We keep meeting small machine shops that own a good machining centre and nobody to feed it after five o'clock. I want a robot cell with drawers that stands in front of the machine: the operator fills the drawers by day, the arm loads blanks and puts finished parts back all night. The usual blank is steel, 90 x 136 x 50 mm, just under 5 kg, and a night needs at least 200 of them. The arm is ours too: 24 kg at the tool face, 1,730 mm reach. The vices it serves sit 1.6 m in from the front edge of our frame, with their jaw tops 1.1 m above the floor. Hoses to the gripper mustn't catch on the machine's door.

The cell has to travel in one piece: at most 3.4 m long, 2.2 m wide and 2.6 m high with the arm parked, and 1,600 kg with empty drawers. Refilling happens from outside, the arm must stop if anyone reaches in, and fixed guards go to at least 2 m. It will be assessed to ISO 10218. Halls run from 5 to 40 °C with coolant mist about. Customers' tooling needs a 62 mm pilot and eight M4 on a 56 mm circle. Our arms also go on existing plinths: four M16 on a 335 mm square, with two 12 mm dowel holes 260 mm apart on a line 170 mm from the centre. The touchscreen is VESA 100. Supply is 400 V and 6 bar; the control cabinet stands separately and already exists.

We'll build about 50 a year, and I'd like each to cost us under €60,000. We're an ordinary machine builder: lathes, mills, welding, sheet metal, printers and a paint shop, with outside suppliers for castings, forgings, mouldings, extrusions, gears, springs, plating, heat treatment and circuit boards.

---

## What a night of blanks asks for

A blank weighs 9.0 × 13.6 × 5.0 cm × 7.85 g = 4.8 kg. The arm should carry a finished part and a fresh blank together, so that it enters the machine once per swap. Two blanks and a double gripper of about 8 kg make some 18 kg, inside the 24 kg.

The hard load cases are the arm stretched level with 24 kg, and a full drawer rolling into its stop.

## Storing 200 blanks within reach

| Option | Result |
|---|---|
| Fixed shelves, arm reaches between them | The double gripper is 414 mm tall over its fingers; the 1,170 mm opening takes two shelves, 66 blanks |
| Drawers with a motor each | Works, but needs seven drives and their cabling |
| Drawers drawn in by the arm | One steel pin on the gripper; chosen for cost |

Each drawer has 11 × 3 pockets. Six drawers hold 198 blanks, so there are seven, with 231. A twelfth column won't fit: over the outer pockets, 610 mm off centre, the pin reaches 774 mm and the rail begins at 796 mm.

Drawers run 595 mm in to the arm and 620 mm out to the operator. A full one weighs about 197 kg, and at 0.5 m/s it brings ½ × 197 × 0.25 = 25 J. Two 16 J dampers meet it at either end. Two channels welded under the 3 mm tray make closed boxes 140 × 38 mm, which keep the sag under 1 mm. The left rails guide; the right rollers float 3 mm each way, because a welded frame isn't that exact across 1.6 m.

## Reaching the vice

With the gripper over a vice at 1.1 m, the wrist stands at about 1,307 mm. Lower arm and forearm span 760 + √(200² + 795²) = 1,580 mm from the shoulder.

| Arm foot | Gripper past the frame's front edge |
|---|---|
| Level, same place | 1,547 mm: short |
| Level, moved forward until the corner of its base, turned 45° so that the plugs face the rear right, meets the frame's edge | 1,611 mm: 11 mm spare |
| Tilted 20° toward the machine | 1,683 mm: 83 mm spare |

The tilted foot wins. The far corner pocket of the top drawer then needs 1,500 of the 1,580 mm. The price is that gravity now turns the first axis too.

The wedge is welded from plate. A round dowel locates the arm and a diamond pin clocks it: two round dowels would fight over any error in the 260 mm pitch, while the pin's 2.5 mm lands allow ±0.18 mm. Four M16 at 60 kN and 0.15 friction hold 4 × 60 × 0.15 × 0.237 = 8.5 kN m, against a 4 kN m peak.

## Six axes and their drives

Hoses outside the wrist would swing into the door, so a 50 mm passage runs through the last three axes. That pushes their motors off the centre line. B uses a belt, R a bevel pair, and T both.

The payload is taken at the gripper's centre, 210 mm from B. The links' masses, with their drives, are estimates: lower arm 42 kg, elbow with valve box 41, forearm 18, wrist 7.

| Axis | Holding torque | Rated | Drive |
|---|---|---|---|
| S, turn | (1,290 + 190) × sin 20° ≈ 510 N m | 1,590 | 2.5 kW, cycloidal 125:1 |
| L, shoulder | 421 payload + 866 arm ≈ 1,290 N m | 1,590 | the same |
| U, elbow | 241 + 216 ≈ 460 N m | 600 | 1 kW, cycloidal 121:1 |
| R, roll | 24 × 9.81 × 0.21 + 3 = 52 N m | 70 | 400 W, 85:1 |
| B, bend | 52 N m | 66 | 400 W, 80:1 |
| T, flange | one blank, 4.8 × 9.81 × 0.19 = 9 N m | 42 | 400 W, 51:1 |

S and L peak at 4,000 N m for acceleration. Pulling a drawer with 400 N puts up to 400 × 0.21 = 84 N m on R or B for a moment, over their rated torque but under their peaks of 200 and 178 N m. The reducers' own bearings carry the links; only B has a second bearing, which floats so that the reducer alone locates the wrist. S turns ±180°, more than a fixed stop allows, so a dog pushes a puck along a slot and stops at 185° either way.

## A frame light enough to lift

A 20 mm steel floor plate of 1.84 × 2.47 m weighs 710 kg. The main 80 × 80 × 4 mm tubes, 14.3 m at 9.5 kg/m, weigh 136 kg, and the smaller bearers about 40 kg. The plate would put the cell near 1,900 kg, so it's tube.

Tube walls hold no useful M16 thread. The wedge bolts into solid bosses through the rails, and two pads back up the front rail under them. Skids carry the front; eight levelling feet help them and carry the rest.

## Keeping people out

Sheet walls end at 2,215 mm. Light curtain bars above and below the drawer opening guard it, 28 mm outside the shut drawers, and stop the arm when a drawer is pulled. But a hand crosses those 28 mm in 28 / 2,000 = 0.014 s, before the arm can stop a drawer that it's pushing home, or drawing in with the hand on its blanks. Before release the bars have to move out as far as the arm's stopping time, measured with a full drawer, asks, with the gaps behind them closed. Interlocked doors would be one more thing to open at every refill. At the machine end a tall curtain column stands on the left wall; its partner goes on the machine. Its housing starts 400 mm up, but ISO 13855 wants the lowest beam at 300 mm or less: the column has to come down or a panel close the gap, and its distance from the arm has to be worked out from the stopping time. On the right, a plain wall runs to the frame's front edge: a kick panel of 405 mm over the first 610 mm would be 1,595 mm short of a 2 m guard, right beside the arm. Where the machine stands off from that edge, we measure the gap and supply a fence for it with the cell, at least 2 m high; it bolts to a row of holes by the wall's front post. The model still has the bars 28 mm outside the shut drawers.

## Materials and processes at 50 a year

| Pieces | Material | Process and what it asks |
|---|---|---|
| Frame | S235 tube and plate | Sawn, laser cut, welded; rail holes drilled afterwards from a jig |
| Walls, trays | S235, 2 and 3 mm | Laser, brake; folded lips for stiffness |
| Decks | 5052 | Punched and embossed, 190 mm spans at most |
| Base; turret | Cast iron; ductile iron | Sand cast; even walls, 3 mm stock on faces |
| Arm links, wrist | A356, T6 | Sand cast; reducer seats bored |
| Elbow dome | PA12 | Powder printed, no tool |
| Shafts, tool flange | C45 | Turned; shafts keyed |
| Cable tubes | Stainless 304 | Turned, seal tracks ground |
| Gripper block, carriers | 6061 | Milled |
| Panes | Polycarbonate | Routed, with oversize holes |

Dies for the large castings wouldn't pay back at this volume.

Motors, reducers, belts, gears, rails, grippers and curtains are bought. The three wrist reducers are standard gear sets in cases made to order, because the passage and the slim fork leave no room for catalogue cases.

## Leads and hoses

Fourteen leads, counting the air hose, form a 36 mm bundle that lies in a rolling fold round S. The four for S and L leave it at the turret; the other ten climb the lower arm in a 50 mm sleeve. Four wrist leads pass through R to a plug block in the forearm, and four 6 mm air hoses go on through the wrist. The encoders' backup cell lasts 8.5 Ah / 0.4 mA = 2.4 years and changes from outside.

## Building and servicing it

Weld the frame, drill the rail holes, paint. Lay the decks, hang wings, rails and curtains, then bolt down the wedge. The arm is built from the turret outward and lowered onto its pins. Gripper, trays and walls follow. Belts come out under the forearm's side covers.

## Check

| Target | Verdict |
|---|---|
| 24 kg, 1,730 mm | Reach met: 150 + 1,580 mm. Payload met for static torque with its centre 210 mm from B; cycle heating to be tested |
| Vice at 1.6 m | Met: 1,683 mm |
| 200 blanks | Met: 231 |
| 3.4 × 2.2 × 2.6 m | Met: about 3.05 × 1.97 × 2.27 m |
| 1,600 kg | Estimated at 1,370 kg; to be weighed |
| Guards 2 m | Met by the walls, 2,215 mm, on the right as far as the frame's front edge; a gap between that edge and the machine needs the fence made for it |
| Tool face, plinth, VESA | Met: 62 mm pilot, M4 on a 56 mm circle; M16 on a 335 mm square, 12 mm holes 260 mm apart and 170 mm off centre; VESA 100 |
| 400 V, 6 bar | Air met: the gripper is rated at 6 bar. The motors take 200 V, so the existing cabinet's amplifiers have to be checked against them |
| Hoses clear of the door | Met along the forearm and wrist; to be tested at the gripper, where four hoses bow out about 30 mm ahead of its block, at the elbow, where they loop from the valve box to the passage, and at the lower arm, whose sleeve is outside |
| Refill from outside | Met: 620 mm out, the whole drawer stands 77 mm beyond the frame's back |
| Stop on reach-in, ISO 10218 | Missed for a drawer being pushed home or drawn in, which ends or starts 28 mm from the curtain, and under the tall curtain, which starts over 400 mm up. To be tested for the rest: hooking a drawer, the pin's tip comes within 517 mm of the curtain, so at 1.6 m/s the arm must stop within 0.32 s |
| 5 to 40 °C, mist | Panes grow 0.8 mm and have 1 mm; coolant can craze bare polycarbonate, so they need a coating that the model lacks; sealing to be tested |
| €60,000 | Not costed: a priced parts list has to come first; arm-drawn drawers, sand castings and folded sheet serve it |

Weak spots, of which I accept only the last:
- The hardened finger points mark what they grip. Finished faces need smooth fingers, which have yet to be drawn and their grip worked out.
- The sleeve's free bows are only 12 to 17 mm longer than their farthest reach, by estimate. They have to be measured over the full travel of L and U, and lengthened if they pull tight.
- The made-to-order reducers mean one supplier and a long lead time.

One more that I don't accept: nothing stops an operator pulling out several full drawers, and each puts about 0.6 kN on the end of each wing. The model has no lock yet: before release, one like a tool cabinet's has to let only one drawer out at a time, and still let the arm draw one in.

design.py (build123d, millimetres) builds the pieces and their assembly, and ends with product, the parts list, where each made piece names the folder of its shop programs. Part 1 of 6:

FILE: design.py
"""Machine-tending cell: a six-axis hollow-wrist arm (24 kg, 1730 mm) on a wedge, seven drawers, guarding."""
import functools
import math
from collections import namedtuple

from build123d import *


# ---------------------------------------------------------------- the arm's axes and pose
SHOULDER_OUT, SHOULDER_UP, LOWER_ARM, ELBOW_UP, FOREARM, FLANGE = 150, 505, 760, 200, 795, 100
TILT, BASE_Y, BASE_Z, BASE_TURN = 20, 324, 340, 225
POSE_S, POSE_L, POSE_U, POSE_B = -131, 11, -9.5, 18.5

# ---------------------------------------------------------------- the arm's links
FOOT, FOOT_T, FOOT_BOLTS, DATUM_R, DOWEL_PITCH, DOWEL_OFF = 375, 22, 335, 200, 260, 170
BASE_R, BASE_H, PLUG_BOX_X, PLUG_BOX_W, PLUG_BOX_H, PLUG_PLATE_T = 190, 164, -316, 292, 158, 5
S_SEAT, S_WEB, DISC_R, DISC_Z, DISC_TOP, COVER_TOP, COVER_WALL = 220, 22, 229, 168, 188, 290, 6
L_SEAT, L_WEB, CHEEK_Y, CHEEK_R, ARM_FACE_Y = -76, 20, -99, 132, -255
U_SEAT, U_WEB, U_MOTOR_Y, ELBOW_PAD_Z = -103, 24, 20, 100
HEAD_R, HEAD_BACK, R_SEAT, R_MOTOR_X, BARREL_Y, DOME_Y = 78, 140, 300, 92, -125, -190
FORK_IN, FORK_FLOOR, FORK_OUT, FORK_RIM = 58, 68, 78, 10
FORK_COVER, BELT_SEAT = {1: 32, -1: 22}, {1: FORK_OUT, -1: FORK_FLOOR}  # left and right: the B drive stands on pads, under the deeper cover
WRIST_R, WRIST_LUG, T_SEAT, PASSAGE, CABLE_TUBE_WALL, ARM_COVER_T, MOTOR_PLATE_T = 56, 54, 48, 50, 1, 2, 5
STOCK, CLAMP_HOLE = 3, 8  # left on castings where they are machined; holes that hold them on the mill
# Zero marks: on S, L and U a pin goes through two holes that are in line at zero; on R, B and T a gauge's two pins go into holes side by side
ZERO_PIN, ZERO_GAUGE, S_ZERO_R, L_ZERO_R, U_ZERO = 6, 3, 232, 134, (-58, -102)
# S stop: a dog under the turret pushes a puck along a slot in the base, and so stops at 185 degrees either way
DOG_R, DOG_D, DOG_L, DOG_OUT, PUCK_D, PUCK_H, PUCK_TRAVEL, SLOT_W, SLOT_DEPTH = 210, 16, 40, 8, 19, 17, 36, 20, 8

# ---------------------------------------------------------------- drives
Motor = namedtuple("Motor", "flange pilot circle m ear length shaft shaft_length journal")
MOTOR_L, MOTOR_M, MOTOR_S = Motor(130, 110, 145, 8, 12, 196, 24, 45, 24), Motor(130, 110, 145, 8, 12, 142, 24, 45, 24), Motor(60, 50, 70, 4, 6, 118, 14, 25, 17)
SHAFT_SHOULDER, SMALL_PLUG = 7, 12  # of the 60 motors: ahead of the flange; proud of the body
Gearing = namedtuple("Gearing", "flange flange_t pilot pilot_h output output_h case_circle output_circle ratio")
CYCLOID_L, CYCLOID_M = Gearing(238, 18, 202, 32, 170, 64, 220, 130, 125), Gearing(183, 16, 151, 20, 124, 49, 167, 88, 121)
# The wrist's strain wave gear sets come in slim cases that their maker builds to order. R and B are cup sets; T is a large-bore ring set, whose cam is cut on its hollow shaft and leaves 2 of wall.
WAVE_R, WAVE_B, WAVE_T = Gearing(156, 16, 135, 38, 100, 26, 146, 78, 50), Gearing(90, 8, 74, 29, 56, 35, 82, 40, 80), Gearing(112, 36, 88, 12, 82, 40, 101, 72, 30)
GearSet = namedtuple("GearSet", "size teeth rollers race hub")  # size: the pitch diameter in tenths of an inch; teeth and crossed rollers from and to, along the unit
GEAR_SETS = {WAVE_R: GearSet(40, (-33, -18), (3, 13), 114, 75), WAVE_B: GearSet(25, (-8, 2), (21, 28), 66, 20), WAVE_T: GearSet(32, (2, 15), (23, 33), 90, 60)}
CUP_WALL, B_LID, B_WEB, B_OUTPUT_ANGLES, R_OUTPUT_START = 1.2, 11, 9, range(90, 271, 45), 22.5
MOTOR_GAP, HOLLOW_OD, HOLLOW_ID, TUBE_SEAL, TUBE_BEARING = 48, 60, 53, (62, 5), (56, 8)
Key = namedtuple("Key", "w h length seat")  # DIN 6885 A; seat: its depth in the shaft
KEY, FLAT_KEY, KEY_IN = Key(5, 5, 10, 3), Key(5, 3, 8, 1.9), 1.5  # on the 14 shafts; on the hollow ones; from a shaft's end
BEVEL_MODULE, PINION_TEETH, WHEEL_TEETH, BEVEL_FACE, BACKLASH = 1.5, 30, 51, 7, 0.12
BEVEL_RATIO = WHEEL_TEETH / PINION_TEETH
WHEEL_STEP, WHEEL_BACK, WHEEL_HUB, PINION_FRONT, PINION_BACK, SHIM_T = 23, 35, 70, 33, 46, 2  # from the cones' apex
PULLEY_TEETH, BELT_PITCH, PULLEY_W, PULLEY_LIFT, WRIST_MOTOR_Z = 24, 5, 13, 12, 64
PULLEY_Y, MOTOR_KEY_Z = BELT_SEAT[-1] + PULLEY_LIFT, PULLEY_LIFT + KEY_IN
PULLEY_D = PULLEY_TEETH * BELT_PITCH / math.pi - 1.144  # HTD 5M
B_MOTOR_X, T_MOTOR_X = (FOREARM - math.sqrt(((belt - PULLEY_TEETH * BELT_PITCH) / 2) ** 2 - WRIST_MOTOR_Z**2) for belt in (710, 890))
PLAY, TIGHT, SEATED, SLIP = 0.08, 0.05, 0.02, 0.03  # off a pilot; on a pressed tube; under a bearing's outer ring; off a keyed shaft

# ---------------------------------------------------------------- valve box and gripper
BOX_L, BOX_W, BOX_H, BOX_LID, BOX_X, BRACKET_T = 300, 150, 64, 16, -33, 4
BOX_Y = 64
NECK_END, BLOCK_X, BLOCK_L, BLOCK_W, BLOCK_H, GRIPPER_H, JAW_Y, JAW_STROKE, CARRIER_H, FINGER_FOOT = 165, 210, 90, 80, 124, 40, 45, 20, 30, 12

# ---------------------------------------------------------------- the cell
FRAME_X, TUBE, FRAME_TOP, BACK_Y, DECK_T, DECK_SEAM = 920, 80, 200, 2468, 3, 1240
WALL_X, WALL_T, WALL_LIP, WALL_LOW, WALL_TOP, WALL_SEAM, WALL_END, CORNER_X = 950, 2, 26, 105, 2215, 1360, 2363, 871
LEFT_WALL_Y, RIGHT_WALL_Y, CORNER_POST_Y, POST_W, POST_D = 40, 0, 2320, 80, 60
RACK_X, RACK_POST, RACK_Y, RACK_TOP, CARRIER_Y, CARRIER_TOP, WING_END, WING_KNEE = 817, 50, 1890, 1990, 1410, 1450, 2995, 1257
SILL, LINTEL, SHELF_TOP, CURTAIN_W, CURTAIN_H, CURTAIN_HALF = 440, 1610, 1695, 30, 36, 800
CURTAIN_Y = BACK_Y - CURTAIN_W / 2  # the beams pass 28 outside the shut drawers
CURTAIN_FOOT, CURTAIN_SCREW, BAR_PLUG_L, BAR_PLUG_H = 4, (640, -20.5), 45, 18
DRAWERS, DRAWER_PITCH, DRAWER_Z, DRAWER_Y, DRAWER_X, DRAWER_D, DRAWER_H, DRAWER_IN, DRAWER_OUT = 7, 120, 1243, 2175, 792, 500, 38, 595, 620
RAIL_H, RAIL_T, RAIL_HOLE_PITCH, SLIDER, SLIDER_SCREWS, SLIDER_SCREWS_Z, GRID_T, TRAY_T, APRON_T = 43, 21, 80, 410, 190, -7, 4, 3, 3
WEDGE_W, WEDGE_FOOT_T, WEDGE_TOP_T, WEDGE_RIB_T, WEDGE_FRONT, WEDGE_BACK, WEDGE_BOLT_X, WEDGE_BOLT_Y = 550, 15, 20, 12, -310, 295, 299, (40, 648)
WINDOW_Y, WINDOWS_Z = (297, 1020), ((2069, 1654, 1163, 1572), (1453, 1050, 552, 956))
FASCIA_WINDOW_X, FASCIA_WINDOW_Z, PANE_T, PANE_LAP = (50, 766), (1685, 1892), 5, 28
SCREEN_Y, SCREEN_Z, STOP_AT, KEY_AT, AIR_AT = 1690, 1550, (1540, 1335), (1510, 1246), (-775, 330)

X, Y, Z = Vector(1, 0, 0), Vector(0, 1, 0), Vector(0, 0, 1)
UP = (Align.CENTER, Align.CENTER, Align.MIN)
SIDES = (-1, 1)
CLEARANCE = {3: 3.4, 4: 4.5, 5: 5.5, 6: 6.6, 8: 9, 10: 11, 12: 13.5, 16: 18}
PITCH = {3: 0.5, 4: 0.7, 5: 0.8, 6: 1, 8: 1.25, 10: 1.5, 12: 1.75, 16: 2}
FINE = {8: 1, 10: 1, 12: 1, 16: 1.5}  # of switches, air fittings, dampers and glands
WASHERS = {10: (20, 2, 10.5), 12: (24, 2.5, 13), 16: (30, 3, 17)}  # outside, thickness, bore


# ================================================================ ways to draw
def facing(at, way, turn=0):
    """A place at a point, with its z along way."""
    return Plane(at, x_dir=Y if abs(way.X) > 0.9 else X, z_dir=way).location * Rot(0, 0, turn)


def ring(place, circle, count, z=0, start=0):
    return [(place * Rot(0, 0, start + 360 * k / count) * Pos(circle / 2, 0, z)).position for k in range(count)]


def side_view(y):
    """Sketch plane with x and z; it extrudes toward -y."""
    return Plane.XZ.offset(-y)


def outline(corners, plane=Plane.XY):
    """A face through corners (u, v) or (u, v, radius)."""
    with BuildSketch() as s:
        Polygon(*[c[:2] for c in corners], align=None)
        for c in corners:
            if len(c) > 2:
                fillet(s.vertices().sort_by_distance((*c[:2], 0))[0], c[2])
    face = s.face()
    return plane * (face if face.normal_at().Z > 0 else -face)


def oblong(u0, u1, v0, v1, radius=0, plane=Plane.XY):
    return outline([(u, v, radius) if radius else (u, v) for u, v in ((u0, v0), (u1, v0), (u1, v1), (u0, v1))], plane)


def inset(face, by):
    return Face(face.outer_wire().offset_2d(-by))


def turned(profile, place=Location(), mode=Mode.ADD):
    """Revolves corners (radius, z) about the z of place."""
    with BuildPart(mode=Mode.PRIVATE) as p:
        revolve(outline(profile, Plane.XZ), Axis.Z)
    add(place * p.part, mode=mode)


def rod(at, way, d, length, mode=Mode.ADD):
    """Cylinders from one point, or from each of a list."""
    with Locations(*[facing(p, way) for p in (at if isinstance(at, list) else [at])]):
        Cylinder(d / 2, length, align=UP, mode=mode)


def slab(x0, x1, y0, y1, z0, z1, radius=0, mode=Mode.ADD):
    extrude(oblong(x0, x1, y0, y1, radius, Plane.XY.offset(z0)), z1 - z0, mode=mode)


def flow(rows, place=Location(), sections=16):
    """A smooth solid along z through rounded sections (z, x0, x1, y0, y1, radius), on curves that never overshoot the rows."""
    rates = [[(v - u) / (b[0] - a[0]) for u, v in zip(a, b)] for a, b in zip(rows, rows[1:])]
    slopes = [rates[0], *([2 * p * q / (p + q) if p * q > 0 else 0 for p, q in zip(a, b)] for a, b in zip(rates, rates[1:])), rates[-1]]
    wires = []
    for i in range(sections):
        z = rows[0][0] + (rows[-1][0] - rows[0][0]) * i / (sections - 1)
        k = max(j for j in range(len(rows) - 1) if rows[j][0] <= z + 1e-6)
        h = rows[k + 1][0] - rows[k][0]
        t = (z - rows[k][0]) / h
        r = [(1 + 2 * t) * (1 - t) ** 2 * a + t * (1 - t) ** 2 * h * p + t * t * (3 - 2 * t) * b + t * t * (t - 1) * h * q for a, b, p, q in zip(rows[k], rows[k + 1], slopes[k], slopes[k + 1])]
        wires.append(oblong(*r[1:], Plane.XY.offset(z)).outer_wire())
    return place * Solid.make_loft(wires)


def crowned(face, height, lean, edge):
    """A solid on a flat outline whose sides lean in by lean and whose top edge is rounded."""
    with BuildPart(mode=Mode.PRIVATE) as p:
        extrude(face, height, taper=lean)
        fillet(p.faces().filter_by(GeomType.PLANE).sort_by(Axis(face.center(), face.normal_at()))[-1].edges(), edge)
    return p.part


def cored(face, depth, edge, way=None):
    """Takes out a sand core on a flat outline, with the edges of both its ends rounded."""
    with BuildPart(mode=Mode.PRIVATE) as p:
        extrude(face, depth, dir=way)
        fillet(p.faces().filter_by(Plane(face)).edges(), edge)
    add(p.part, mode=Mode.SUBTRACT)


def pan(corners, t, lips):
    """Sheet on z = 0 with these outside corners; lips: {edge: length or (length, angle)}, folded up with an inside radius of t."""
    points, count = [Vector(*c) for c in corners], len(corners)
    sense = math.copysign(1, sum(a.cross(b).Z for a, b in zip(points, points[1:] + points[:1])))
    along = [(points[(k + 1) % count] - points[k]).normalized() for k in range(count)]
    out = [a.cross(Z) * sense for a in along]
    lips = {k: v if isinstance(v, tuple) else (v, 90) for k, v in lips.items()}
    back = [2 * t * math.tan(math.radians(lips[k][1] / 2)) if k in lips else 0 for k in range(count)]
    flat = [points[k] - out[k - 1] * back[k - 1] + along[k - 1] * ((back[k - 1] * out[k - 1].dot(out[k]) - back[k]) / along[k - 1].dot(out[k])) for k in range(count)]
    extrude(outline([(p.X, p.Y) for p in flat]), t)
    for k, (length, angle) in lips.items():
        bend = lambda r, share: Vector(r * math.sin(math.radians(angle * share)), 2 * t - r * math.cos(math.radians(angle * share)))
        leg = Vector(length - back[k], 0).rotate(Axis.Z, angle)
        with BuildSketch(Plane(flat[k], x_dir=out[k], z_dir=out[k].cross(Z)), mode=Mode.PRIVATE) as section:
            with BuildLine():
                ThreePointArc(bend(2 * t, 0), bend(2 * t, 0.5), bend(2 * t, 1))
                Polyline(bend(2 * t, 1), bend(2 * t, 1) + leg, bend(t, 1) + leg, bend(t, 1))
                ThreePointArc(bend(t, 1), bend(t, 0.5), bend(t, 0))
                Line(bend(t, 0), bend(2 * t, 0))
            make_face()
        extrude(section.sketch, (flat[(k + 1) % count] - flat[k]).length, dir=along[k])


# A machined feature. drill, tap, fine (a fine thread), ream, bore, slot (d = between centres along y, width), taper (a seal's 30 degree lead-in): from points at the mouth, depth inward.
# seat (round), spigot (d = inner, outer) and face (d = w, h): from the floor, depth outward.
Cut = namedtuple("Cut", "kind points way d depth")
# A row of screws on a body: points under the heads, the way the heads face, and the thickness that they clamp.
Row = namedtuple("Row", "body standard m length points way grip")
LEAD_IN, THREADS = 0.5, {"tap": PITCH, "fine": FINE}


def cut(kind, at, way, d, depth):
    return Cut(kind, [Vector(p) for p in at] if isinstance(at, list) else [Vector(at)], way, d, depth)


def through(name, before=0, beyond=0):
    row = SCREWS[name]
    return cut("drill", [p + row.way * before for p in row.points], row.way, CLEARANCE[row.m], row.grip + before + beyond)


def into(name):
    row = SCREWS[name]
    return cut("tap", [p - row.way * row.grip for p in row.points], row.way, row.m, math.ceil(row.length - row.grip + 1.5 * PITCH[row.m]))


def spot(name, d, height):
    return cut("seat", SCREWS[name].points, SCREWS[name].way, d, height)


def seen_from(home, cuts):
    """Cuts given on a body, in the coordinates of a piece that lies there at home."""
    plane = Plane(home)
    return [c._replace(points=[plane.to_local_coords(p) for p in c.points], way=plane.to_local_coords(plane.origin + c.way)) for c in cuts]


def machine(cuts):
    for kind, points, way, d, depth in cuts:
        if kind == "face":
            extrude(oblong(-d[0] / 2, d[0] / 2, -d[1] / 2, d[1] / 2, 0, Plane(facing(points[0], way))), depth, mode=Mode.SUBTRACT)
            continue
        if kind == "slot":
            with BuildSketch(mode=Mode.PRIVATE) as slot:
                SlotCenterToCenter(*d, rotation=90)
            extrude(facing(points[0], way) * slot.face(), depth, dir=-way, mode=Mode.SUBTRACT)
            continue
        if kind == "spigot":
            turned([(d[0] / 2, 0), (d[1] / 2, 0), (d[1] / 2, depth), (d[0] / 2, depth)], facing(points[0], way), Mode.SUBTRACT)
            continue
        if kind in THREADS:
            core, floor = (d - THREADS[kind][d]) / 2, -depth - 2 * THREADS[kind][d]
            profile = [(d / 2, 0), (d / 2, -depth), (core, -depth), (core, floor), (0, floor)]
        elif kind == "taper":
            profile = [(d / 2 + depth * math.tan(math.radians(30)), 0), (d / 2, -depth), (0, -depth)]
        elif kind == "bore":
            profile = [(d / 2 + LEAD_IN, 0), (d / 2, -LEAD_IN), (d / 2, -depth), (0, -depth)]
        else:
            profile = [(d / 2, 0), (d / 2, end := depth if kind == "seat" else -depth), (0, end)]
        tool = Solid.revolve(outline([(0, 0), *profile], Plane.XZ), 360, Axis.Z)
        add([facing(p, way) * tool for p in points], mode=Mode.SUBTRACT)


def threads(cuts):
    """The tapped holes of a bought unit."""
    return [{"male": False, "d": c.d, "pitch": THREADS[c.kind][c.d], "from": p, "to": p - c.way * c.depth} for c in cuts if c.kind in THREADS for p in c.points]


# ================================================================ where things lie
WEDGE = Pos(0, BASE_Y, BASE_Z) * Rot(TILT, 0, 0)
BASE = WEDGE * Rot(0, 0, BASE_TURN)
TURRET = BASE * Rot(0, 0, POSE_S)
ARM = TURRET * Pos(SHOULDER_OUT, 0, SHOULDER_UP) * Rot(0, POSE_L, 0)
ELBOW = ARM * Pos(0, 0, LOWER_ARM) * Rot(0, POSE_U, 0)
FORK = ELBOW * Pos(0, 0, ELBOW_UP)
WRIST = FORK * Pos(FOREARM, 0, 0) * Rot(0, POSE_B, 0)
FRAMES = {"cell": Location(), "drawer": Location(), "base": BASE, "turret": TURRET, "lower arm": ARM, "elbow": ELBOW, "forearm": FORK, "wrist": WRIST, "tool": WRIST, "jaw": WRIST}

# Reducers (z toward the output) and motors (z along the shaft), each on the link that carries it.
S_UNIT, L_UNIT = facing((0, 0, S_SEAT), -Z), facing((SHOULDER_OUT, L_SEAT, SHOULDER_UP), -Y)
S_MOTOR, L_MOTOR = S_UNIT * Pos(0, 0, -MOTOR_GAP) * Rot(0, 0, 135), L_UNIT * Pos(0, 0, -MOTOR_GAP) * Rot(0, 0, 90)
L_OUTPUT = facing((0, L_SEAT, 0), -Y)
U_UNIT, U_OUTPUT, U_MOTOR = facing((0, U_SEAT, LOWER_ARM), Y), facing((0, U_SEAT, 0), Y), facing((0, U_MOTOR_Y, 0), -Y, 90)
R_AXIS, R_OUTPUT = facing((0, 0, ELBOW_UP), X), facing((R_SEAT, 0, 0), X)
R_MOTOR_Y = -PINION_BACK - SHIM_T - SHAFT_SHOULDER
R_UNIT, R_MOTOR = R_AXIS * Pos(0, 0, R_SEAT), facing((R_MOTOR_X, R_MOTOR_Y, ELBOW_UP), Y, -90)
B_UNIT, B_OUTPUT, T_UNIT = facing((FOREARM, BELT_SEAT[1], 0), -Y), facing((0, BELT_SEAT[1], 0), -Y), facing((T_SEAT, 0, 0), X)
B_MOTOR, T_MOTOR = facing((B_MOTOR_X, BELT_SEAT[1], WRIST_MOTOR_Z), Y), facing((T_MOTOR_X, -BELT_SEAT[-1], WRIST_MOTOR_Z), -Y, 180)
PLUG_BLOCK, PLUG_BLOCK_HOLES, PLUG_BLOCK_T = facing((408, FORK_FLOOR, 66), Y), [(0, side * 32) for side in SIDES], 3  # under the left cheek cover
TRUNNION, T_AXIS = facing((0, -WRIST_LUG, 0), -Y), facing((0, 0, 0), X)
TROUGH_Z, TRUNK_D, LOOM_D, CLIP_REACH, CLIP_T = 12, 36, 22, 28, 1.5
HARNESS_CLIP = Rot(0, 0, 155) * Pos(154, 0, TROUGH_Z)
PLUG_PLATE = facing((PLUG_BOX_X, 0, 81), -X)
SOCKETS_AT, SOCKET_CUT_OUT, SOCKET_HOLES = (-85, -25), (35, 86), [(u * 16, v * 51.5) for u in SIDES for v in SIDES]  # size 16B bulkhead housing
BOX = Pos(BOX_X, BOX_Y, ELBOW_PAD_Z + BRACKET_T)
GRIPPERS = [Pos(BLOCK_X, 0, 0) * Rot(turn, 0, 0) * Pos(0, 0, BLOCK_H / 2) for turn in (0, 180)]
JAWS = [at * Rot(0, 0, turn) * Pos(0, JAW_Y, GRIPPER_H + 1) for at in GRIPPERS for turn in (0, 180)]

WALL = {side: Plane((side * WALL_X, 0, 0), x_dir=-side * Y, z_dir=-side * X).location for side in SIDES}
WING = {side: Plane((side * (RACK_X + RACK_POST + WALL_T), 0, 0), x_dir=-side * Y, z_dir=-side * X).location for side in SIDES}
BACK = Plane((0, BACK_Y + WALL_T, 0), x_dir=X, z_dir=-Y).location
LEVELS = [DRAWER_Z - k * DRAWER_PITCH for k in range(DRAWERS)]
RAILS, FLOATING_RAILS = ([Pos(side * RACK_X, DRAWER_Y, z) * Rot(0, 0, 90 + side * 90) for z in LEVELS] for side in SIDES)
RAIL_SCREWS_Y = (CARRIER_Y, RACK_Y, RACK_Y + 7 * RAIL_HOLE_PITCH, WING_END - 20)
PANEL_SCREWS_Z, POST_X, FRAME_Z, BACK_MID = (260, 1160, 2160), WALL_X - WALL_T - POST_W / 2, FRAME_TOP - TUBE / 2, BACK_Y - TUBE / 2
FEET = [(0, TUBE / 2), (0, BACK_MID), *[(side * (FRAME_X - TUBE / 2), y) for side in SIDES for y in (1040, 1470, 2280)]]
WINDOWS = [list(zip((*WINDOW_Y, *WINDOW_Y[::-1]), heights)) for heights in WINDOWS_Z]
WALL_PANE = [(WINDOW_Y[0] - PANE_LAP, WINDOWS_Z[0][0] + 50), (WINDOW_Y[1] + PANE_LAP, WINDOWS_Z[0][1] + 18), (WINDOW_Y[1] + PANE_LAP, WINDOWS_Z[1][2] - 50), (WINDOW_Y[0] - PANE_LAP, WINDOWS_Z[1][3] - 18)]
WALL_STUD_CORNERS = [(y + dy, z + dz) for (y, z), (dy, dz) in zip(WALL_PANE, ((13, -24), (-13, -8), (-13, 24), (13, 8)))]
WALL_STUDS = [(y0 + (y1 - y0) * k / count, z0 + (z1 - z0) * k / count) for (y0, z0), (y1, z1), count in zip(WALL_STUD_CORNERS, WALL_STUD_CORNERS[1:] + WALL_STUD_CORNERS[:1], (4, 4, 4, 6)) for k in range(count)]
FASCIA_PANES = [Pos(side * sum(FASCIA_WINDOW_X) / 2, sum(FASCIA_WINDOW_Z) / 2, WALL_T) for side in SIDES]
FASCIA_HALF = ((FASCIA_WINDOW_X[1] - FASCIA_WINDOW_X[0]) / 2, (FASCIA_WINDOW_Z[1] - FASCIA_WINDOW_Z[0]) / 2)
FASCIA_STUDS = [(u * (FASCIA_HALF[0] - 60), v * (FASCIA_HALF[1] + PANE_LAP / 2)) for u in (-1, -1 / 3, 1 / 3, 1) for v in SIDES]
DUCT_X, DUCT = 755, 45
DUCT_INLET, DUCT_HOLE = facing((DUCT_X - DUCT / 2, 740, FRAME_TOP + DECK_T + DUCT / 2), X), 28
LOOM_CLIPS = [Pos(x, DECK_SEAM, FRAME_TOP - TUBE) * Rot(0, 180, 0) for x in (-720, -600, -480)]

COVER_PLAN = [(-128, 150, 20), (-220, 50, 90), (-220, -55, 120), (-186, -142, 150), (-100, -246, 40), (98, -246, 25), (146, -196, 25), (146, -106, 16), (-104, -106, 40), (-104, 50, 60), (-70, 98, 12)]
COVER_POSTS = [(-124, 104), (-190, 0), (-156, -128), (-84, -216), (112, -140)]
COVER_EARS, COVER_FOOT = [(-224, 44), (-188, -146)], DISC_TOP + 5
FORK_PLAN = [(338, -24, 14), (338, 110, 26), (490, 121, 600), (610, 104, 700), (853, 45.5, 56), (853, -74, 56), (640, -20, 500), (480, 14, 170)]
FORK_SCREWS = [(343, 20), (343, 88), (410, 110), (505, 113), (590, 102), (675, 84), (785, 58), (845, -10), (750, -40), (650, -17), (555, 3), (460, 6), (385, -8)]
GREASE_BOSS, U_OUTLET = Vector(-10, -152, LOWER_ARM + 45), Vector(0, -5, -92)
R_GREASE, T_GREASE = ([at + Z * side * r for side in SIDES] for at, r in ((Vector(96, 0, ELBOW_UP), 52), (Vector(26, 0, 0), 57)))
BARREL_PLAN = [(146, 268, 30), (284, 268, 40), (284, 150, 50), (205, 96, 20), (146, 150, 30)]


def motor_screws(body, place, motor, length):
    return Row(body, "ISO4762", motor.m, length, ring(place, motor.circle, 4, -motor.ear, 45), -Plane(place).z_dir, motor.ear)


def case_screws(body, place, unit, m, length, count):
    return Row(body, "ISO4762", m, length, ring(place, unit.case_circle, count, unit.flange_t, 180 / count), Plane(place).z_dir, unit.flange_t)


def output_screws(body, place, unit, m, length, count, web, start=0):
    return Row(body, "ISO4762", m, length, ring(place, unit.output_circle, count, unit.output_h + web, start), Plane(place).z_dir, web)


def b_output_holes(place, z):
    """They leave out the side of the T gears."""
    return [(place * Rot(0, 0, angle) * Pos(WAVE_B.output_circle / 2, 0, z)).position for angle in B_OUTPUT_ANGLES]


def wall_screws(side, lines):
    return Row("cell", "ISO7380", 6, 16, [Vector(side * WALL_X, y, z) for y in lines for z in PANEL_SCREWS_Z], side * X, WALL_T)


def on_rim(corners, points):
    """The nearest places on the middle of a cheek's rim."""
    middle = inset(outline(corners), FORK_RIM / 2).outer_wire()
    return [middle.closest_points(Vertex(*p, 0))[0] for p in points]


def at_each(places, points):
    return [(at * Pos(*p)).position for at in places for p in points]


# The reducers' screws are class 12.9, and those on cast aluminium at L and U have hardened washers. At a friction of 0.15 the joints slip at: S, L 8800 N m; U 3300; B 270.
SCREWS = {
    "Base screw": Row("base", "ISO4762", 16, 45, [Vector(u * FOOT_BOLTS / 2, v * FOOT_BOLTS / 2, FOOT_T + WASHERS[16][1]) for u in SIDES for v in SIDES], Z, FOOT_T + WASHERS[16][1]),
    "Plug plate screw": Row("base", "ISO4762", 5, 16, at_each([PLUG_PLATE], [(u * 135, v, PLUG_PLATE_T) for u in SIDES for v in (-60, 0, 60)]), -X, PLUG_PLATE_T),
    "Socket screw": Row("base", "ISO4762", 4, 10, at_each([PLUG_PLATE * Pos(u, 0, PLUG_PLATE_T + 5) for u in SOCKETS_AT], SOCKET_HOLES), -X, 5),
    "Clip screw": Row("base", "ISO4762", 6, 10, at_each([HARNESS_CLIP], [(-CLIP_REACH, 0, CLIP_T)]), Z, CLIP_T),
    "S output screw": output_screws("base", S_UNIT, CYCLOID_L, 12, 40, 15, S_WEB),
    "S case screw": case_screws("turret", S_UNIT, CYCLOID_L, 10, 35, 12),
    "S motor screw": motor_screws("turret", S_MOTOR, MOTOR_L, 20),
    "L case screw": case_screws("turret", L_UNIT, CYCLOID_L, 10, 35, 12),
    "L motor screw": motor_screws("turret", L_MOTOR, MOTOR_L, 20),
    # Grease goes in on one side of the gears and out on the other. S: up from the plug plate's inlet to the two plugs on top; L: from the motor's side to the hub; U: from the arm to the motor's side
    **{f"{axis} grease plug": Row("turret", "ISO4762", 6, 12, at_each([at], [(side * 75, 0, 0) for side in SIDES]), -Plane(at).z_dir, 0) for axis, at in (("S", S_MOTOR), ("L", L_MOTOR))},
    "U grease plug": Row("lower arm", "ISO7380", 6, 10, [GREASE_BOSS], -Y, 0),
    "L outlet plug": Row("lower arm", "ISO4762", 8, 12, at_each([L_OUTPUT], [(0, 0, CYCLOID_L.output_h + L_WEB)]), -Y, 0),
    "U outlet plug": Row("elbow", "ISO4762", 8, 12, [U_OUTLET], -Z, 0),
    **{f"{axis} {what} plug": Row(body, "ISO7380", 6, 10, [at], side * Z, 0) for axis, body, ports in (("R", "elbow", R_GREASE), ("T", "wrist", T_GREASE)) for what, side, at in zip(("grease", "vent"), SIDES, ports)},
    "Turret cover screw": Row("turret", "ISO7380", 6, 16, [Vector(*p, COVER_TOP) for p in COVER_POSTS], Z, COVER_WALL),
    "Cover ear screw": Row("turret", "ISO7380", 6, 16, [Vector(*p, COVER_FOOT + COVER_WALL) for p in COVER_EARS], Z, COVER_WALL),
    "L output screw": output_screws("lower arm", L_OUTPUT, CYCLOID_L, 12, 45, 15, L_WEB + WASHERS[12][1]),
    "U case screw": case_screws("lower arm", U_UNIT, CYCLOID_M, 8, 35, 16),
    "Arm cover screw": Row("lower arm", "ISO4762", 6, 12, [Vector(x, ARM_FACE_Y - ARM_COVER_T, z) for x in (-89, 21) for z in (280, 490)], -Y, ARM_COVER_T),
    "U output screw": output_screws("elbow", U_OUTPUT, CYCLOID_M, 10, 45, 12, U_WEB + WASHERS[10][1]),
    "U motor screw": motor_screws("elbow", U_MOTOR, MOTOR_M, 25),
    "R case screw": case_screws("elbow", R_UNIT, WAVE_R, 5, 25, 8),
    "Gear case screw": Row("elbow", "ISO4762", 6, 20, [Vector(HEAD_BACK - 10, u * 27, ELBOW_UP + v * 52) for u in SIDES for v in SIDES], -X, 10),
    "R motor screw": motor_screws("elbow", R_MOTOR, MOTOR_S, 12),
    "Dome screw": Row("elbow", "ISO4762", 5, 16, [Vector(x, BARREL_Y - 7, z) for x, z in ((172, 261), (245, 261), (277, 205), (250, 135), (153, 205))], -Y, 7),
    "Bracket screw": Row("elbow", "ISO4762", 6, 16, [Vector(x, y, ELBOW_PAD_Z + BRACKET_T + 2) for x in (-15, 30) for y in (-39, -13)], Z, BRACKET_T + 2),
    "Lid screw": Row("elbow", "ISO7380", 6, 20, at_each([BOX], [(u * (BOX_W / 2 - 20), v * (BOX_L / 2 - 22), BOX_H + BOX_LID - 2) for u in SIDES for v in SIDES]), Z, 10),
    "Valve screw": Row("elbow", "ISO4762", 4, 18, at_each([BOX], [(-28, v, 14) for v in (10, 110)]), Z, 14),
    "Terminal screw": Row("elbow", "ISO4762", 4, 12, at_each([BOX], [(-28, v, 8) for v in (-110, -40)]), Z, 8),
    "R output screw": output_screws("forearm", R_OUTPUT, WAVE_R, 6, 25, 8, 14, R_OUTPUT_START),
    "B case screw": Row("forearm", "ISO4762", 4, 16, ring(B_UNIT, WAVE_B.case_circle, 12, -WAVE_B.flange_t, 15), Y, WAVE_B.flange_t),
    "B motor screw": motor_screws("forearm", B_MOTOR, MOTOR_S, 10),
    "T motor screw": motor_screws("forearm", T_MOTOR, MOTOR_S, 10),
    "B plate screw": Row("forearm", "ISO4762", 4, 12, at_each([B_MOTOR], [(u * 40, v * 20, MOTOR_PLATE_T) for u in SIDES for v in SIDES]), Y, MOTOR_PLATE_T),
    "T plate screw": Row("forearm", "ISO4762", 4, 12, at_each([T_MOTOR], [(u * 40, v * 20, MOTOR_PLATE_T) for u in SIDES for v in SIDES]), -Y, MOTOR_PLATE_T),
    "Plug block screw": Row("forearm", "ISO4762", 4, 10, at_each([PLUG_BLOCK], [(*at, PLUG_BLOCK_T) for at in PLUG_BLOCK_HOLES]), Y, PLUG_BLOCK_T),
    **{name: Row("forearm", "ISO4762", 4, 16, [Vector(p.X, side * (FORK_OUT + 9), p.Y) for p in on_rim(FORK_PLAN, FORK_SCREWS)], side * Y, 9) for name, side in (("Left cheek screw", 1), ("Right cheek screw", -1))},
    "B output screw": Row("wrist", "ISO4762", 8, 18, b_output_holes(B_OUTPUT, WAVE_B.output_h + B_WEB), -Y, B_WEB),
    "Trunnion screw": Row("wrist", "ISO4762", 4, 28, ring(TRUNNION, 61, 6, 21, 30), -Y, 21),
    "T case screw": case_screws("wrist", T_UNIT, WAVE_T, 4, 45, 8),
    "Flange screw": Row("tool", "ISO4762", 4, 10, ring(T_AXIS, WAVE_T.output_circle, 8, T_SEAT + WAVE_T.output_h + 3), X, 3),
    "Neck screw": Row("tool", "ISO4762", 4, 16, ring(T_AXIS, 56, 8, FLANGE + 10, 22.5), X, 10),
    "Block screw": Row("tool", "ISO4762", 6, 40, ring(T_AXIS, 78, 4, NECK_END + 28, 45), X, 28),
    **{name: Row("tool", "ISO4762", 6, 45, at_each([at], [(u * 25, v * 12, GRIPPER_H - 7) for u in SIDES for v in SIDES]), Plane(at).z_dir, GRIPPER_H - 7) for name, at in zip(("Upper gripper screw", "Lower gripper screw"), GRIPPERS)},
    **{name: Row("jaw", "ISO4762", 5, 20, at_each(places, [(0, v, 12) for v in (-16, 16)]), Plane(places[0]).z_dir, 12) for name, places in (("Upper carrier screw", JAWS[:2]), ("Lower carrier screw", JAWS[2:]))},
    **{name: Row("jaw", "ISO4762", 6, 20, at_each(places, [(0, v, CARRIER_H + FINGER_FOOT) for v in (32, 48)]), Plane(places[0]).z_dir, FINGER_FOOT) for name, places in (("Upper finger screw", JAWS[:2]), ("Lower finger screw", JAWS[2:]))},
    "Wedge screw": Row("cell", "ISO4762", 16, 40, [Vector(side * WEDGE_BOLT_X, y, FRAME_TOP + WEDGE_FOOT_T + WASHERS[16][1]) for side in SIDES for y in WEDGE_BOLT_Y], Z, WEDGE_FOOT_T + WASHERS[16][1]),
    "Deck screw": Row("cell", "ISO7380", 6, 16, [Vector(side * x, y, FRAME_TOP + DECK_T) for side in SIDES for x, y in ((420, 62), (700, 62), (640, 648), (160, 1220), (640, 1220), (160, 1260), (640, 1260), (160, 1866), (640, 1866))], Z, DECK_T),
    "Earth screw": Row("cell", "ISO4762", 6, 16, [Vector(420, WEDGE_BOLT_Y[1], FRAME_TOP - TUBE - 1)], -Z, 1),
    "Loom screw": Row("cell", "ISO4762", 6, 16, at_each(LOOM_CLIPS, [(-CLIP_REACH, 0, CLIP_T)]), -Z, CLIP_T),
    "Duct screw": Row("cell", "ISO4762", 6, 20, [Vector(DUCT_X, y, FRAME_TOP + DECK_T + 3) for y in (62, 648)], Z, 3 + DECK_T),
    "Window wall screw": wall_screws(-1, (LEFT_WALL_Y + 32, WALL_SEAM - 15)),
    "Plain wall screw": wall_screws(1, (RIGHT_WALL_Y + 32, WALL_SEAM - 15)),
    "Left wall screw": wall_screws(-1, (WALL_SEAM + 15, CORNER_POST_Y)),
    "Right wall screw": wall_screws(1, (WALL_SEAM + 15, CORNER_POST_Y)),
    "Upper fascia screw": Row("cell", "ISO7380", 6, 16, [Vector(side * (RACK_X + 30), BACK_Y + WALL_T, z) for side in SIDES for z in (LINTEL + 55, 2160)], Y, WALL_T),
    "Lower fascia screw": Row("cell", "ISO7380", 6, 16, [Vector(side * (RACK_X + 30), BACK_Y + WALL_T, z) for side in SIDES for z in (230, SILL - 40)], Y, WALL_T),
    "Column screw": Row("cell", "ISO4762", 6, 75, [Vector(-895, LEFT_WALL_Y + WALL_T - 60, z) for z in (910, 975, 1855, 1910)], -Y, 60),
    **{f"{which} curtain screw": Row("cell", "ISO4762", 6, 16, [Vector(side * CURTAIN_SCREW[0], CURTAIN_Y + CURTAIN_SCREW[1], z + up * CURTAIN_FOOT) for side in SIDES], up * Z, CURTAIN_FOOT)
       for which, z, up in (("Lower", SILL, 1), ("Upper", LINTEL, -1))},
    "Screen screw": Row("cell", "ISO7380", 4, 10, [Vector(WALL_T - WALL_X, SCREEN_Y + u * 50, SCREEN_Z + v * 50) for u in SIDES for v in SIDES], X, WALL_T),  # VESA 100
    "Air unit screw": Row("cell", "ISO7380", 5, 12, [Vector(AIR_AT[0] + u * 20, BACK_Y, AIR_AT[1]) for u in SIDES], -Y, WALL_T),
    "Grid screw": Row("drawer", "ISO7380", 5, 10, [Vector(side * (DRAWER_X - 30), DRAWER_Y, z + DRAWER_H / 2 + GRID_T) for z in LEVELS for side in SIDES], Z, GRID_T + TRAY_T),
}
for side, hand in zip(SIDES, ("Left", "Right")):
    SCREWS[f"{hand} rail screw"] = Row("cell", "ISO7380", 6, 16, [Vector(side * (RACK_X - 3), y, z) for z in LEVELS for y in RAIL_SCREWS_Y], -side * X, 3)
    SCREWS[f"{hand} drawer screw"] = Row("drawer", "ISO7380", 6, 12, [Vector(side * (DRAWER_X - TRAY_T), DRAWER_Y + v * SLIDER_SCREWS, z + SLIDER_SCREWS_Z) for z in LEVELS for v in SIDES], -side * X, TRAY_T)
    SCREWS[f"{hand} wing screw"] = Row("cell", "ISO4762", 6, 16, [Vector(side * (RACK_X + RACK_POST + WALL_T), BACK_MID, z) for z in (500, 700, 940, 1180, 1420, 1540)], side * X, WALL_T)
    SCREWS[f"{hand} shelf screw"] = Row("cell", "ISO7380", 6, 16, [Vector(side * (RACK_X - 2), y, SHELF_TOP - 30) for y in (RACK_Y, BACK_Y - 68)], -side * X, 2)


# ================================================================ standard parts
HEADS = {"ISO4762": {3: (5.5, 3, 2.5), 4: (7, 4, 3), 5: (8.5, 5, 4), 6: (10, 6, 5), 8: (13, 8, 6), 10: (16, 10, 8), 12: (18, 12, 10), 16: (24, 16, 14)},
         "ISO7380": {3: (5.7, 1.65, 2), 4: (7.6, 2.2, 2.5), 5: (9.5, 2.75, 3), 6: (10.5, 3.3, 4)}}


@functools.cache
def make_screw(standard, m, length):
    across, high, key = HEADS[standard][m]
    crown = [(across / 2, 0.9 * high), (0.45 * across, high)] if standard == "ISO4762" else [(across / 2, 0.15 * high), (0.42 * across, 0.55 * high), (0.2 * across + 0.4, high)]
    with BuildPart() as p:
        turned([(0, -length), (m / 2, -length), (m / 2, 0), (across / 2, 0), *crown, (0, high)])
        with BuildSketch(Plane.XY.offset(high)):
            RegularPolygon(key / 2, 6, major_radius=False)
        extrude(amount=-0.55 * high, mode=Mode.SUBTRACT)
    return p.part


@functools.cache
def make_nut(m, flats, high):
    with BuildPart() as p:
        with BuildSketch():
            RegularPolygon(flats / 2, 6, major_radius=False)
            Circle(m / 2, mode=Mode.SUBTRACT)
        extrude(amount=high)
    return p.part


@functools.cache
def make_round(d, length, bore=0, z=0):
    """Pins, studs, standoffs, set screws and stock tube."""
    with BuildPart() as p:
        turned([(bore / 2, z), (d / 2, z), (d / 2, z + length), (bore / 2, z + length)])
    return p.part


def make_revolved(profile):
    with BuildPart() as p:
        turned(profile)
    return p.part


@functools.cache
def make_race(bore, outside, width, inner):
    split = bore / 2 + (outside - bore) * 0.16
    with BuildPart() as p:
        if inner:
            turned([(bore / 2, 0), (split, 0), (split, width), (bore / 2, width)])
        else:
            turned([(outside / 2, 0), (outside / 2, width), (outside / 2 - 1.5, width), (outside / 2 - 1.5, width - 0.3), (split + 0.05, width - 0.3), (split + 0.05, 0.3), (outside / 2 - 1.5, 0.3), (outside / 2 - 1.5, 0)])
    return p.part


# O-rings on the pilots of the reducers and the 130 motors, squeezed 20%. The other flange faces, the grease plugs and the covers close with liquid gasket
CORD, SEAL_Z, MOTOR_SEAL_Z = 2, -8, 2.5


def ring_groove(d, z):
    turned([(d / 2 - 0.8 * CORD, z - 0.68 * CORD), (d, z - 0.68 * CORD), (d, z + 0.68 * CORD), (d / 2 - 0.8 * CORD, z + 0.68 * CORD)], mode=Mode.SUBTRACT)


@functools.cache
def make_o_ring(d, z):
    """In the groove of a pilot of diameter d."""
    with BuildPart() as p, Locations((0, 0, z)):
        Torus(d / 2 - 0.3 * CORD, CORD / 2)
    return p.part


# ================================================================ servo motors: z = 0 on the flange, the shaft along +z
def motor_lengths(motor):
    """Where the winding, the brake and the encoder end."""
    return -0.6 * motor.length, -0.82 * motor.length, -motor.length


def motor_bearings(motor):
    return [Pos(0, 0, z) for z in (-6, motor_lengths(motor)[0])]


@functools.cache
def make_motor_bearing(motor):
    return make_round(1.7 * motor.journal, 6, motor.journal + 0.04)


@functools.cache
def make_shaft_seal(motor):
    r, outer, high = motor.journal / 2, 0.75 * motor.journal, motor.m / 2 + 1
    with BuildPart() as p:
        turned([(r + 1, 0), (outer, 0), (outer, high), (outer - 1, high), (outer - 1, 1), (r + 2, 1), (r + 1.5, high - 0.5), (r + 0.02, high - 1)])
    return p.part


def key_outline(key, d, start):
    """On the floor of its seat, toward +x on a shaft of diameter d."""
    with BuildSketch(mode=Mode.PRIVATE) as s:
        SlotOverall(key.length, key.w, rotation=90)
    return Plane.YZ.offset(d / 2 - key.seat) * Pos(0, start + key.length / 2) * s.face()


def keyseat(key, d, start):
    extrude(key_outline(key, d, start), key.h, mode=Mode.SUBTRACT)


def keyway_top(key, d):
    return d / 2 - key.seat + key.h + 0.3


def keyway(key, d, start, end):
    slab(d / 2 - key.seat, keyway_top(key, d), -key.w / 2, key.w / 2, start, end, mode=Mode.SUBTRACT)


@functools.cache
def make_key(key, d):
    with BuildPart() as p:
        extrude(key_outline(key, d, 0), key.h)
    return p.part


@functools.cache
def make_stator(motor):
    half, winding = motor.flange / 2, motor_lengths(motor)[0]
    with BuildPart() as p:
        with BuildSketch():
            Rectangle(motor.flange, motor.flange)
            Circle(motor.circle / 2 + 1.3 * motor.m, mode=Mode.INTERSECT)
        extrude(amount=winding)
        with BuildSketch(Plane.XY.offset(-motor.ear)):
            with PolarLocations(motor.circle / 2 - motor.m, 4, 45):
                Rectangle(half, motor.flange, align=(Align.MIN, Align.CENTER))
        extrude(amount=winding, mode=Mode.SUBTRACT)
        rod((0, 0, 0), Z, motor.pilot - PLAY, motor.m / 2 + 1)
        if motor.flange > 100:
            ring_groove(motor.pilot, MOTOR_SEAL_Z)
            rod((0, half - 1, winding + 24), Y, 34, 40)  # power socket with its angled plug
            rod((-10, half + 26, winding + 24), X, 28, 52)
        else:
            slab(-half - SMALL_PLUG, 1 - half, -9, 9, winding + 2, winding + 20, 2)  # keyed power and brake plug, its lead toward +y
        rod((0, 0, winding), Z, motor.journal + 0.1, motor.length, Mode.SUBTRACT)
        rod([at.position for at in motor_bearings(motor)], Z, 1.7 * motor.journal, 6, Mode.SUBTRACT)
        rod((0, 0, 0), Z, 1.5 * motor.journal, 10, Mode.SUBTRACT)
        rod((0, 0, winding + 6), Z, 0.52 * motor.flange + 1, -winding - 6 - motor.ear, Mode.SUBTRACT)
        rod(ring(Location(), motor.circle, 4, -motor.ear, 45), Z, CLEARANCE[motor.m], motor.ear, Mode.SUBTRACT)
    return p.part

@functools.cache
def make_rotor(motor):
    winding, brake, end = motor_lengths(motor)
    r, journal, drum = motor.shaft / 2, motor.journal / 2, 0.26 * motor.flange
    shoulder = [(journal, SHAFT_SHOULDER), (r, SHAFT_SHOULDER)] * (journal > r)
    with BuildPart() as p:
        turned([(0, end + 10), (4, end + 10), (4, brake), (journal, brake), (journal, winding + 6.1), (drum, winding + 6.1), (drum, -motor.ear - 0.1), (journal, -motor.ear - 0.1), *shoulder,
                (r, motor.shaft_length - 0.5), (r - 0.5, motor.shaft_length), (0, motor.shaft_length)])
        if motor.flange > 100:
            slab(-4, 4, 0, r + 3, 16, motor.shaft_length - 3)  # key
        else:
            keyseat(KEY, motor.shaft, MOTOR_KEY_Z)
    return p.part


@functools.cache
def make_brake(motor):
    winding, brake, _ = motor_lengths(motor)
    r, bore = 0.44 * motor.flange, motor.journal / 2 + 0.5
    with BuildPart() as p:
        turned([(bore, winding), (r, winding), (r, winding - 8), (r - 2, winding - 8), (r - 2, winding - 12), (r, winding - 12), (r, brake + 3), (r - 3, brake), (bore, brake)])
        if motor.flange < 100:
            extrude(oblong(-30, 30, -30, 30, 9, Plane.XY.offset(winding)), brake - winding)
            rod((0, 0, brake), Z, 2 * bore, winding - brake, Mode.SUBTRACT)
            rod(ring(Location(), motor.circle, 4, brake, 45), Z, 11, winding - brake, Mode.SUBTRACT)
    return p.part


@functools.cache
def make_encoder(motor):
    _, brake, end = motor_lengths(motor)
    with BuildPart() as p:
        if motor.flange > 100:
            turned([(0, brake), (42, brake), (41, end, 4), (0, end)])
            rod((0, 39, (brake + end) / 2), Y, 20, 34)  # plug
        else:
            add(crowned(oblong(-29, 29, -29, 29, 9, Plane(facing((0, 0, brake), -Z))), brake - end, 0, 3))
            rod(ring(Location(), motor.circle, 4, end, 45), Z, 11, brake - end, Mode.SUBTRACT)
            slab(-28 - SMALL_PLUG, -28, -7, 7, end + 4, brake - 1, 2)  # keyed plug, its lead toward the flange
        rod((0, 0, brake), -Z, 9, brake - end - 9, Mode.SUBTRACT)
    return p.part


# ================================================================ reducers: z = 0 on the case's seat, the output along +z
def case_holes(unit, m, count, z=0):
    rod(ring(Location(), unit.case_circle, count, z, 180 / count), Z, CLEARANCE[m], unit.flange_t, Mode.SUBTRACT)


def output_taps(unit, m, depth, count, start=0):
    return [cut("tap", ring(Location(), unit.output_circle, count, unit.output_h, start), Z, m, depth)]


CYCLOID_TAPS = {"S": output_taps(CYCLOID_L, 12, 25, 15), "L": output_taps(CYCLOID_L, 12, 25, 15), "U": output_taps(CYCLOID_M, 10, 22, 12)}
WAVE_TAPS = {"R": output_taps(WAVE_R, 6, 13, 8, start=R_OUTPUT_START), "B": [cut("tap", b_output_holes(Location(), WAVE_B.output_h), Z, 8, 11)], "T": output_taps(WAVE_T, 4, 9, 8)}
GREASE_ROOM, GREASE_WAYS, S_CAP_BOSS = (68, 12), (56, 10), 6  # in a cycloidal reducer's output face; the circle and size of the three ways through its gears
S_CAP_TAPS = [cut("fine", (0, 0, CYCLOID_L.output_h + S_CAP_BOSS), Z, 10, S_CAP_BOSS + 3)]


@functools.cache
def make_cycloid_case(unit, m, count):
    r, bore, top = (unit.pilot - PLAY) / 2, unit.output / 2 + 0.05, unit.output_h - 14
    with BuildPart() as p:
        turned([(18.5, -unit.pilot_h), (r - 1, -unit.pilot_h), (r, 1 - unit.pilot_h), (r, 0), (unit.flange / 2, 0), (unit.flange / 2, unit.flange_t), (r - 1, unit.flange_t), (r - 1, top),
                (bore, top), (bore, top - 10), (bore + 6, top - 10), (bore + 6, 0), (bore, 0), (bore, 3 - unit.pilot_h), (18.5, 3 - unit.pilot_h)])
        rod(ring(Location(), GREASE_WAYS[0], 6, -unit.pilot_h), Z, GREASE_WAYS[1], 3, Mode.SUBTRACT)
        ring_groove(unit.pilot, SEAL_Z)
        case_holes(unit, m, count)
    return p.part


def make_cycloid_output(unit, axis):
    r, top = (unit.output - PLAY) / 2, unit.output_h - 24.05
    with BuildPart() as p:
        turned([(18.5, 4 - unit.pilot_h), (r, 4 - unit.pilot_h), (r, 0.05), (r + 6, 0.05), (r + 6, top), (r, top), (r, unit.output_h - 1), (r - 1, unit.output_h), (18.5, unit.output_h)])
        rod((0, 0, 10.95 if axis == "U" else 29.95), Z, 42.1, 6.1, Mode.SUBTRACT)  # seat of the input gear's bearing
        rod((0, 0, unit.output_h), -Z, *GREASE_ROOM, Mode.SUBTRACT)
        rod((0, 0, 4 - unit.pilot_h), Z, GREASE_ROOM[0], 3, Mode.SUBTRACT)
        rod(ring(Location(), GREASE_WAYS[0], 3, unit.output_h), -Z, GREASE_WAYS[1], unit.output_h + unit.pilot_h, Mode.SUBTRACT)
        if axis == "S":  # the base is open there, so this one has a cap with a port
            rod((0, 0, unit.output_h), -Z, GREASE_ROOM[0], 3)
            rod((0, 0, unit.output_h), Z, 24, S_CAP_BOSS)
            machine(S_CAP_TAPS)
        machine(CYCLOID_TAPS[axis])
    return p.part


@functools.cache
def make_input_gear(end):
    """The cycloidal reducer's input pinion, captive in it: the motor's keyed shaft slides in and out. z as on the motor."""
    bore = (MOTOR_L.shaft + SEATED) / 2
    with BuildPart() as p:
        turned([(bore, 12), (18, 12), (18, end - 30), (21, end - 30), (21, end - 24), (18, end - 24), (18, end - 22), (11, end - 18), (11, end), (0, end), (0, 47), (bore, 47)])
        slab(-4, 4, 0, 15.2, 12, 47, mode=Mode.SUBTRACT)
    return p.part


def pitch_radius(unit):
    return GEAR_SETS[unit].size * 2.54 / 2


def cup_floor(unit):
    return GEAR_SETS[unit].rollers[0] - 2


def wave_case_bore(unit, front, back):
    """Corners of a case's inside: the crossed rollers' outer race, the circular spline, and the lid with the input bearing."""
    _, (teeth, _), (first, last), race, hub = GEAR_SETS[unit]
    return [(r + 0.05, z) for r, *ends in ((unit.output / 2, front, last), (race / 2, last, first), (pitch_radius(unit), first, teeth - 1), (hub / 2, teeth - 1, back)) for z in ends]


def wave_output(unit, axis, bore):
    """Flexspline and output ring."""
    _, (teeth, _), (first, last), race, _ = GEAR_SETS[unit]
    cup, ring_r, inside = pitch_radius(unit), (unit.output - PLAY) / 2, pitch_radius(unit) - CUP_WALL
    turned([(inside, teeth), (cup, teeth), (cup, first + 0.05), (race / 2, first + 0.05), (race / 2, last - 0.05), (ring_r, last - 0.05), (ring_r, unit.output_h - LEAD_IN), (ring_r - LEAD_IN, unit.output_h),
            (bore / 2, unit.output_h), (bore / 2, cup_floor(unit)), (inside, cup_floor(unit))])
    machine(WAVE_TAPS[axis])


def wave_cam(unit, back, bore):
    """Hub, cam and flexible bearing."""
    _, (start, end), _, _, hub = GEAR_SETS[unit]
    cam, r, front = pitch_radius(unit) - CUP_WALL - 0.05, (hub - SLIP) / 2, cup_floor(unit) - 0.05
    turned([(bore / 2, back), (r - LEAD_IN, back), (r, back + LEAD_IN), (r, start - 0.95), (cam, start - 0.95), (cam, end), (r, end), (r, front), (bore / 2, front)])


def make_hollow_case(unit, m):
    r = (unit.pilot - PLAY) / 2
    with BuildPart() as p:
        turned([(r - LEAD_IN, -unit.pilot_h), (r, LEAD_IN - unit.pilot_h), (r, 0), (unit.flange / 2, 0), (unit.flange / 2, unit.flange_t), *wave_case_bore(unit, unit.flange_t, -unit.pilot_h)])
        ring_groove(unit.pilot, SEAL_Z)
        case_holes(unit, m, 8)
    return p.part


def make_hollow_output(unit, axis):
    with BuildPart() as p:
        wave_output(unit, axis, HOLLOW_ID)
        rod((0, 0, unit.output_h), -Z, *TUBE_SEAL, Mode.SUBTRACT)
        rod((0, 0, unit.output_h - TUBE_SEAL[1]), -Z, *TUBE_BEARING, Mode.SUBTRACT)
    return p.part


def make_tube_seal():
    """Lip seal between an output ring and the cable tube; it shuts the bevel gears' chamber."""
    r, outer, high = PASSAGE / 2 + CABLE_TUBE_WALL, TUBE_SEAL[0] / 2, TUBE_SEAL[1]
    with BuildPart() as p:
        turned([(r + 1, high), (outer, high), (outer, 0), (outer - 1.2, 0), (outer - 1.2, high - 1.2), (r + 2, high - 1.2), (r + 1.5, 0.8), (r - 0.2, 1.5)])
    return p.part


def make_tube_bearing():
    """Plain bush that carries the cable tube's far end."""
    r, outer, long = (PASSAGE + PLAY) / 2 + CABLE_TUBE_WALL, TUBE_BEARING[0] / 2, TUBE_BEARING[1]
    with BuildPart() as p:
        turned([(r + 0.8, 0), (outer, 0), (outer, long), (r, long), (r, 1.5)])
    return p.part


R_SOCKET = 22  # the R shaft slides so far into its wave generator


def make_r_generator():
    back = -WAVE_R.pilot_h
    with BuildPart() as p:
        wave_cam(WAVE_R, back, HOLLOW_ID)
        machine([cut("bore", (0, 0, back), -Z, HOLLOW_OD, R_SOCKET + 1)])
        keyway(FLAT_KEY, HOLLOW_OD, back, back + R_SOCKET + 1)
    return p.part


def make_t_generator():
    """Its hollow shaft runs back to carry the bevel wheel."""
    with BuildPart() as p:
        wave_cam(WAVE_T, WHEEL_STEP - T_SEAT, HOLLOW_ID)
        keyseat(FLAT_KEY, HOLLOW_OD, WHEEL_STEP + KEY_IN - T_SEAT)
    return p.part


def make_cup_case():
    r, t, front = (WAVE_B.pilot - PLAY) / 2, WAVE_B.flange_t, WAVE_B.pilot_h
    with BuildPart() as p:
        turned([(r - 2, -B_LID), (r - 2, -t), (WAVE_B.flange / 2, -t), (WAVE_B.flange / 2, 0), (r, 0), (r, front - LEAD_IN), (r - LEAD_IN, front), *wave_case_bore(WAVE_B, front, -B_LID)])
        case_holes(WAVE_B, 4, 12, -t)
    return p.part


def make_cup_output():
    with BuildPart() as p:
        wave_output(WAVE_B, "B", 0)
    return p.part


def make_cup_generator():
    r, end = MOTOR_S.shaft / 2, -PULLEY_LIFT - PULLEY_W
    with BuildPart() as p:
        wave_cam(WAVE_B, -PULLEY_LIFT, 0)
        turned([(0, end), (r - LEAD_IN, end), (r, end + LEAD_IN), (r, -PULLEY_LIFT), (0, -PULLEY_LIFT)])
        keyseat(KEY, MOTOR_S.shaft, end + KEY_IN)
    return p.part


# Bevel gears, 20 degrees: z = 0 at the apex, a tooth gap toward +x.
CONE_LENGTH = BEVEL_MODULE * math.hypot(PINION_TEETH, WHEEL_TEETH) / 2
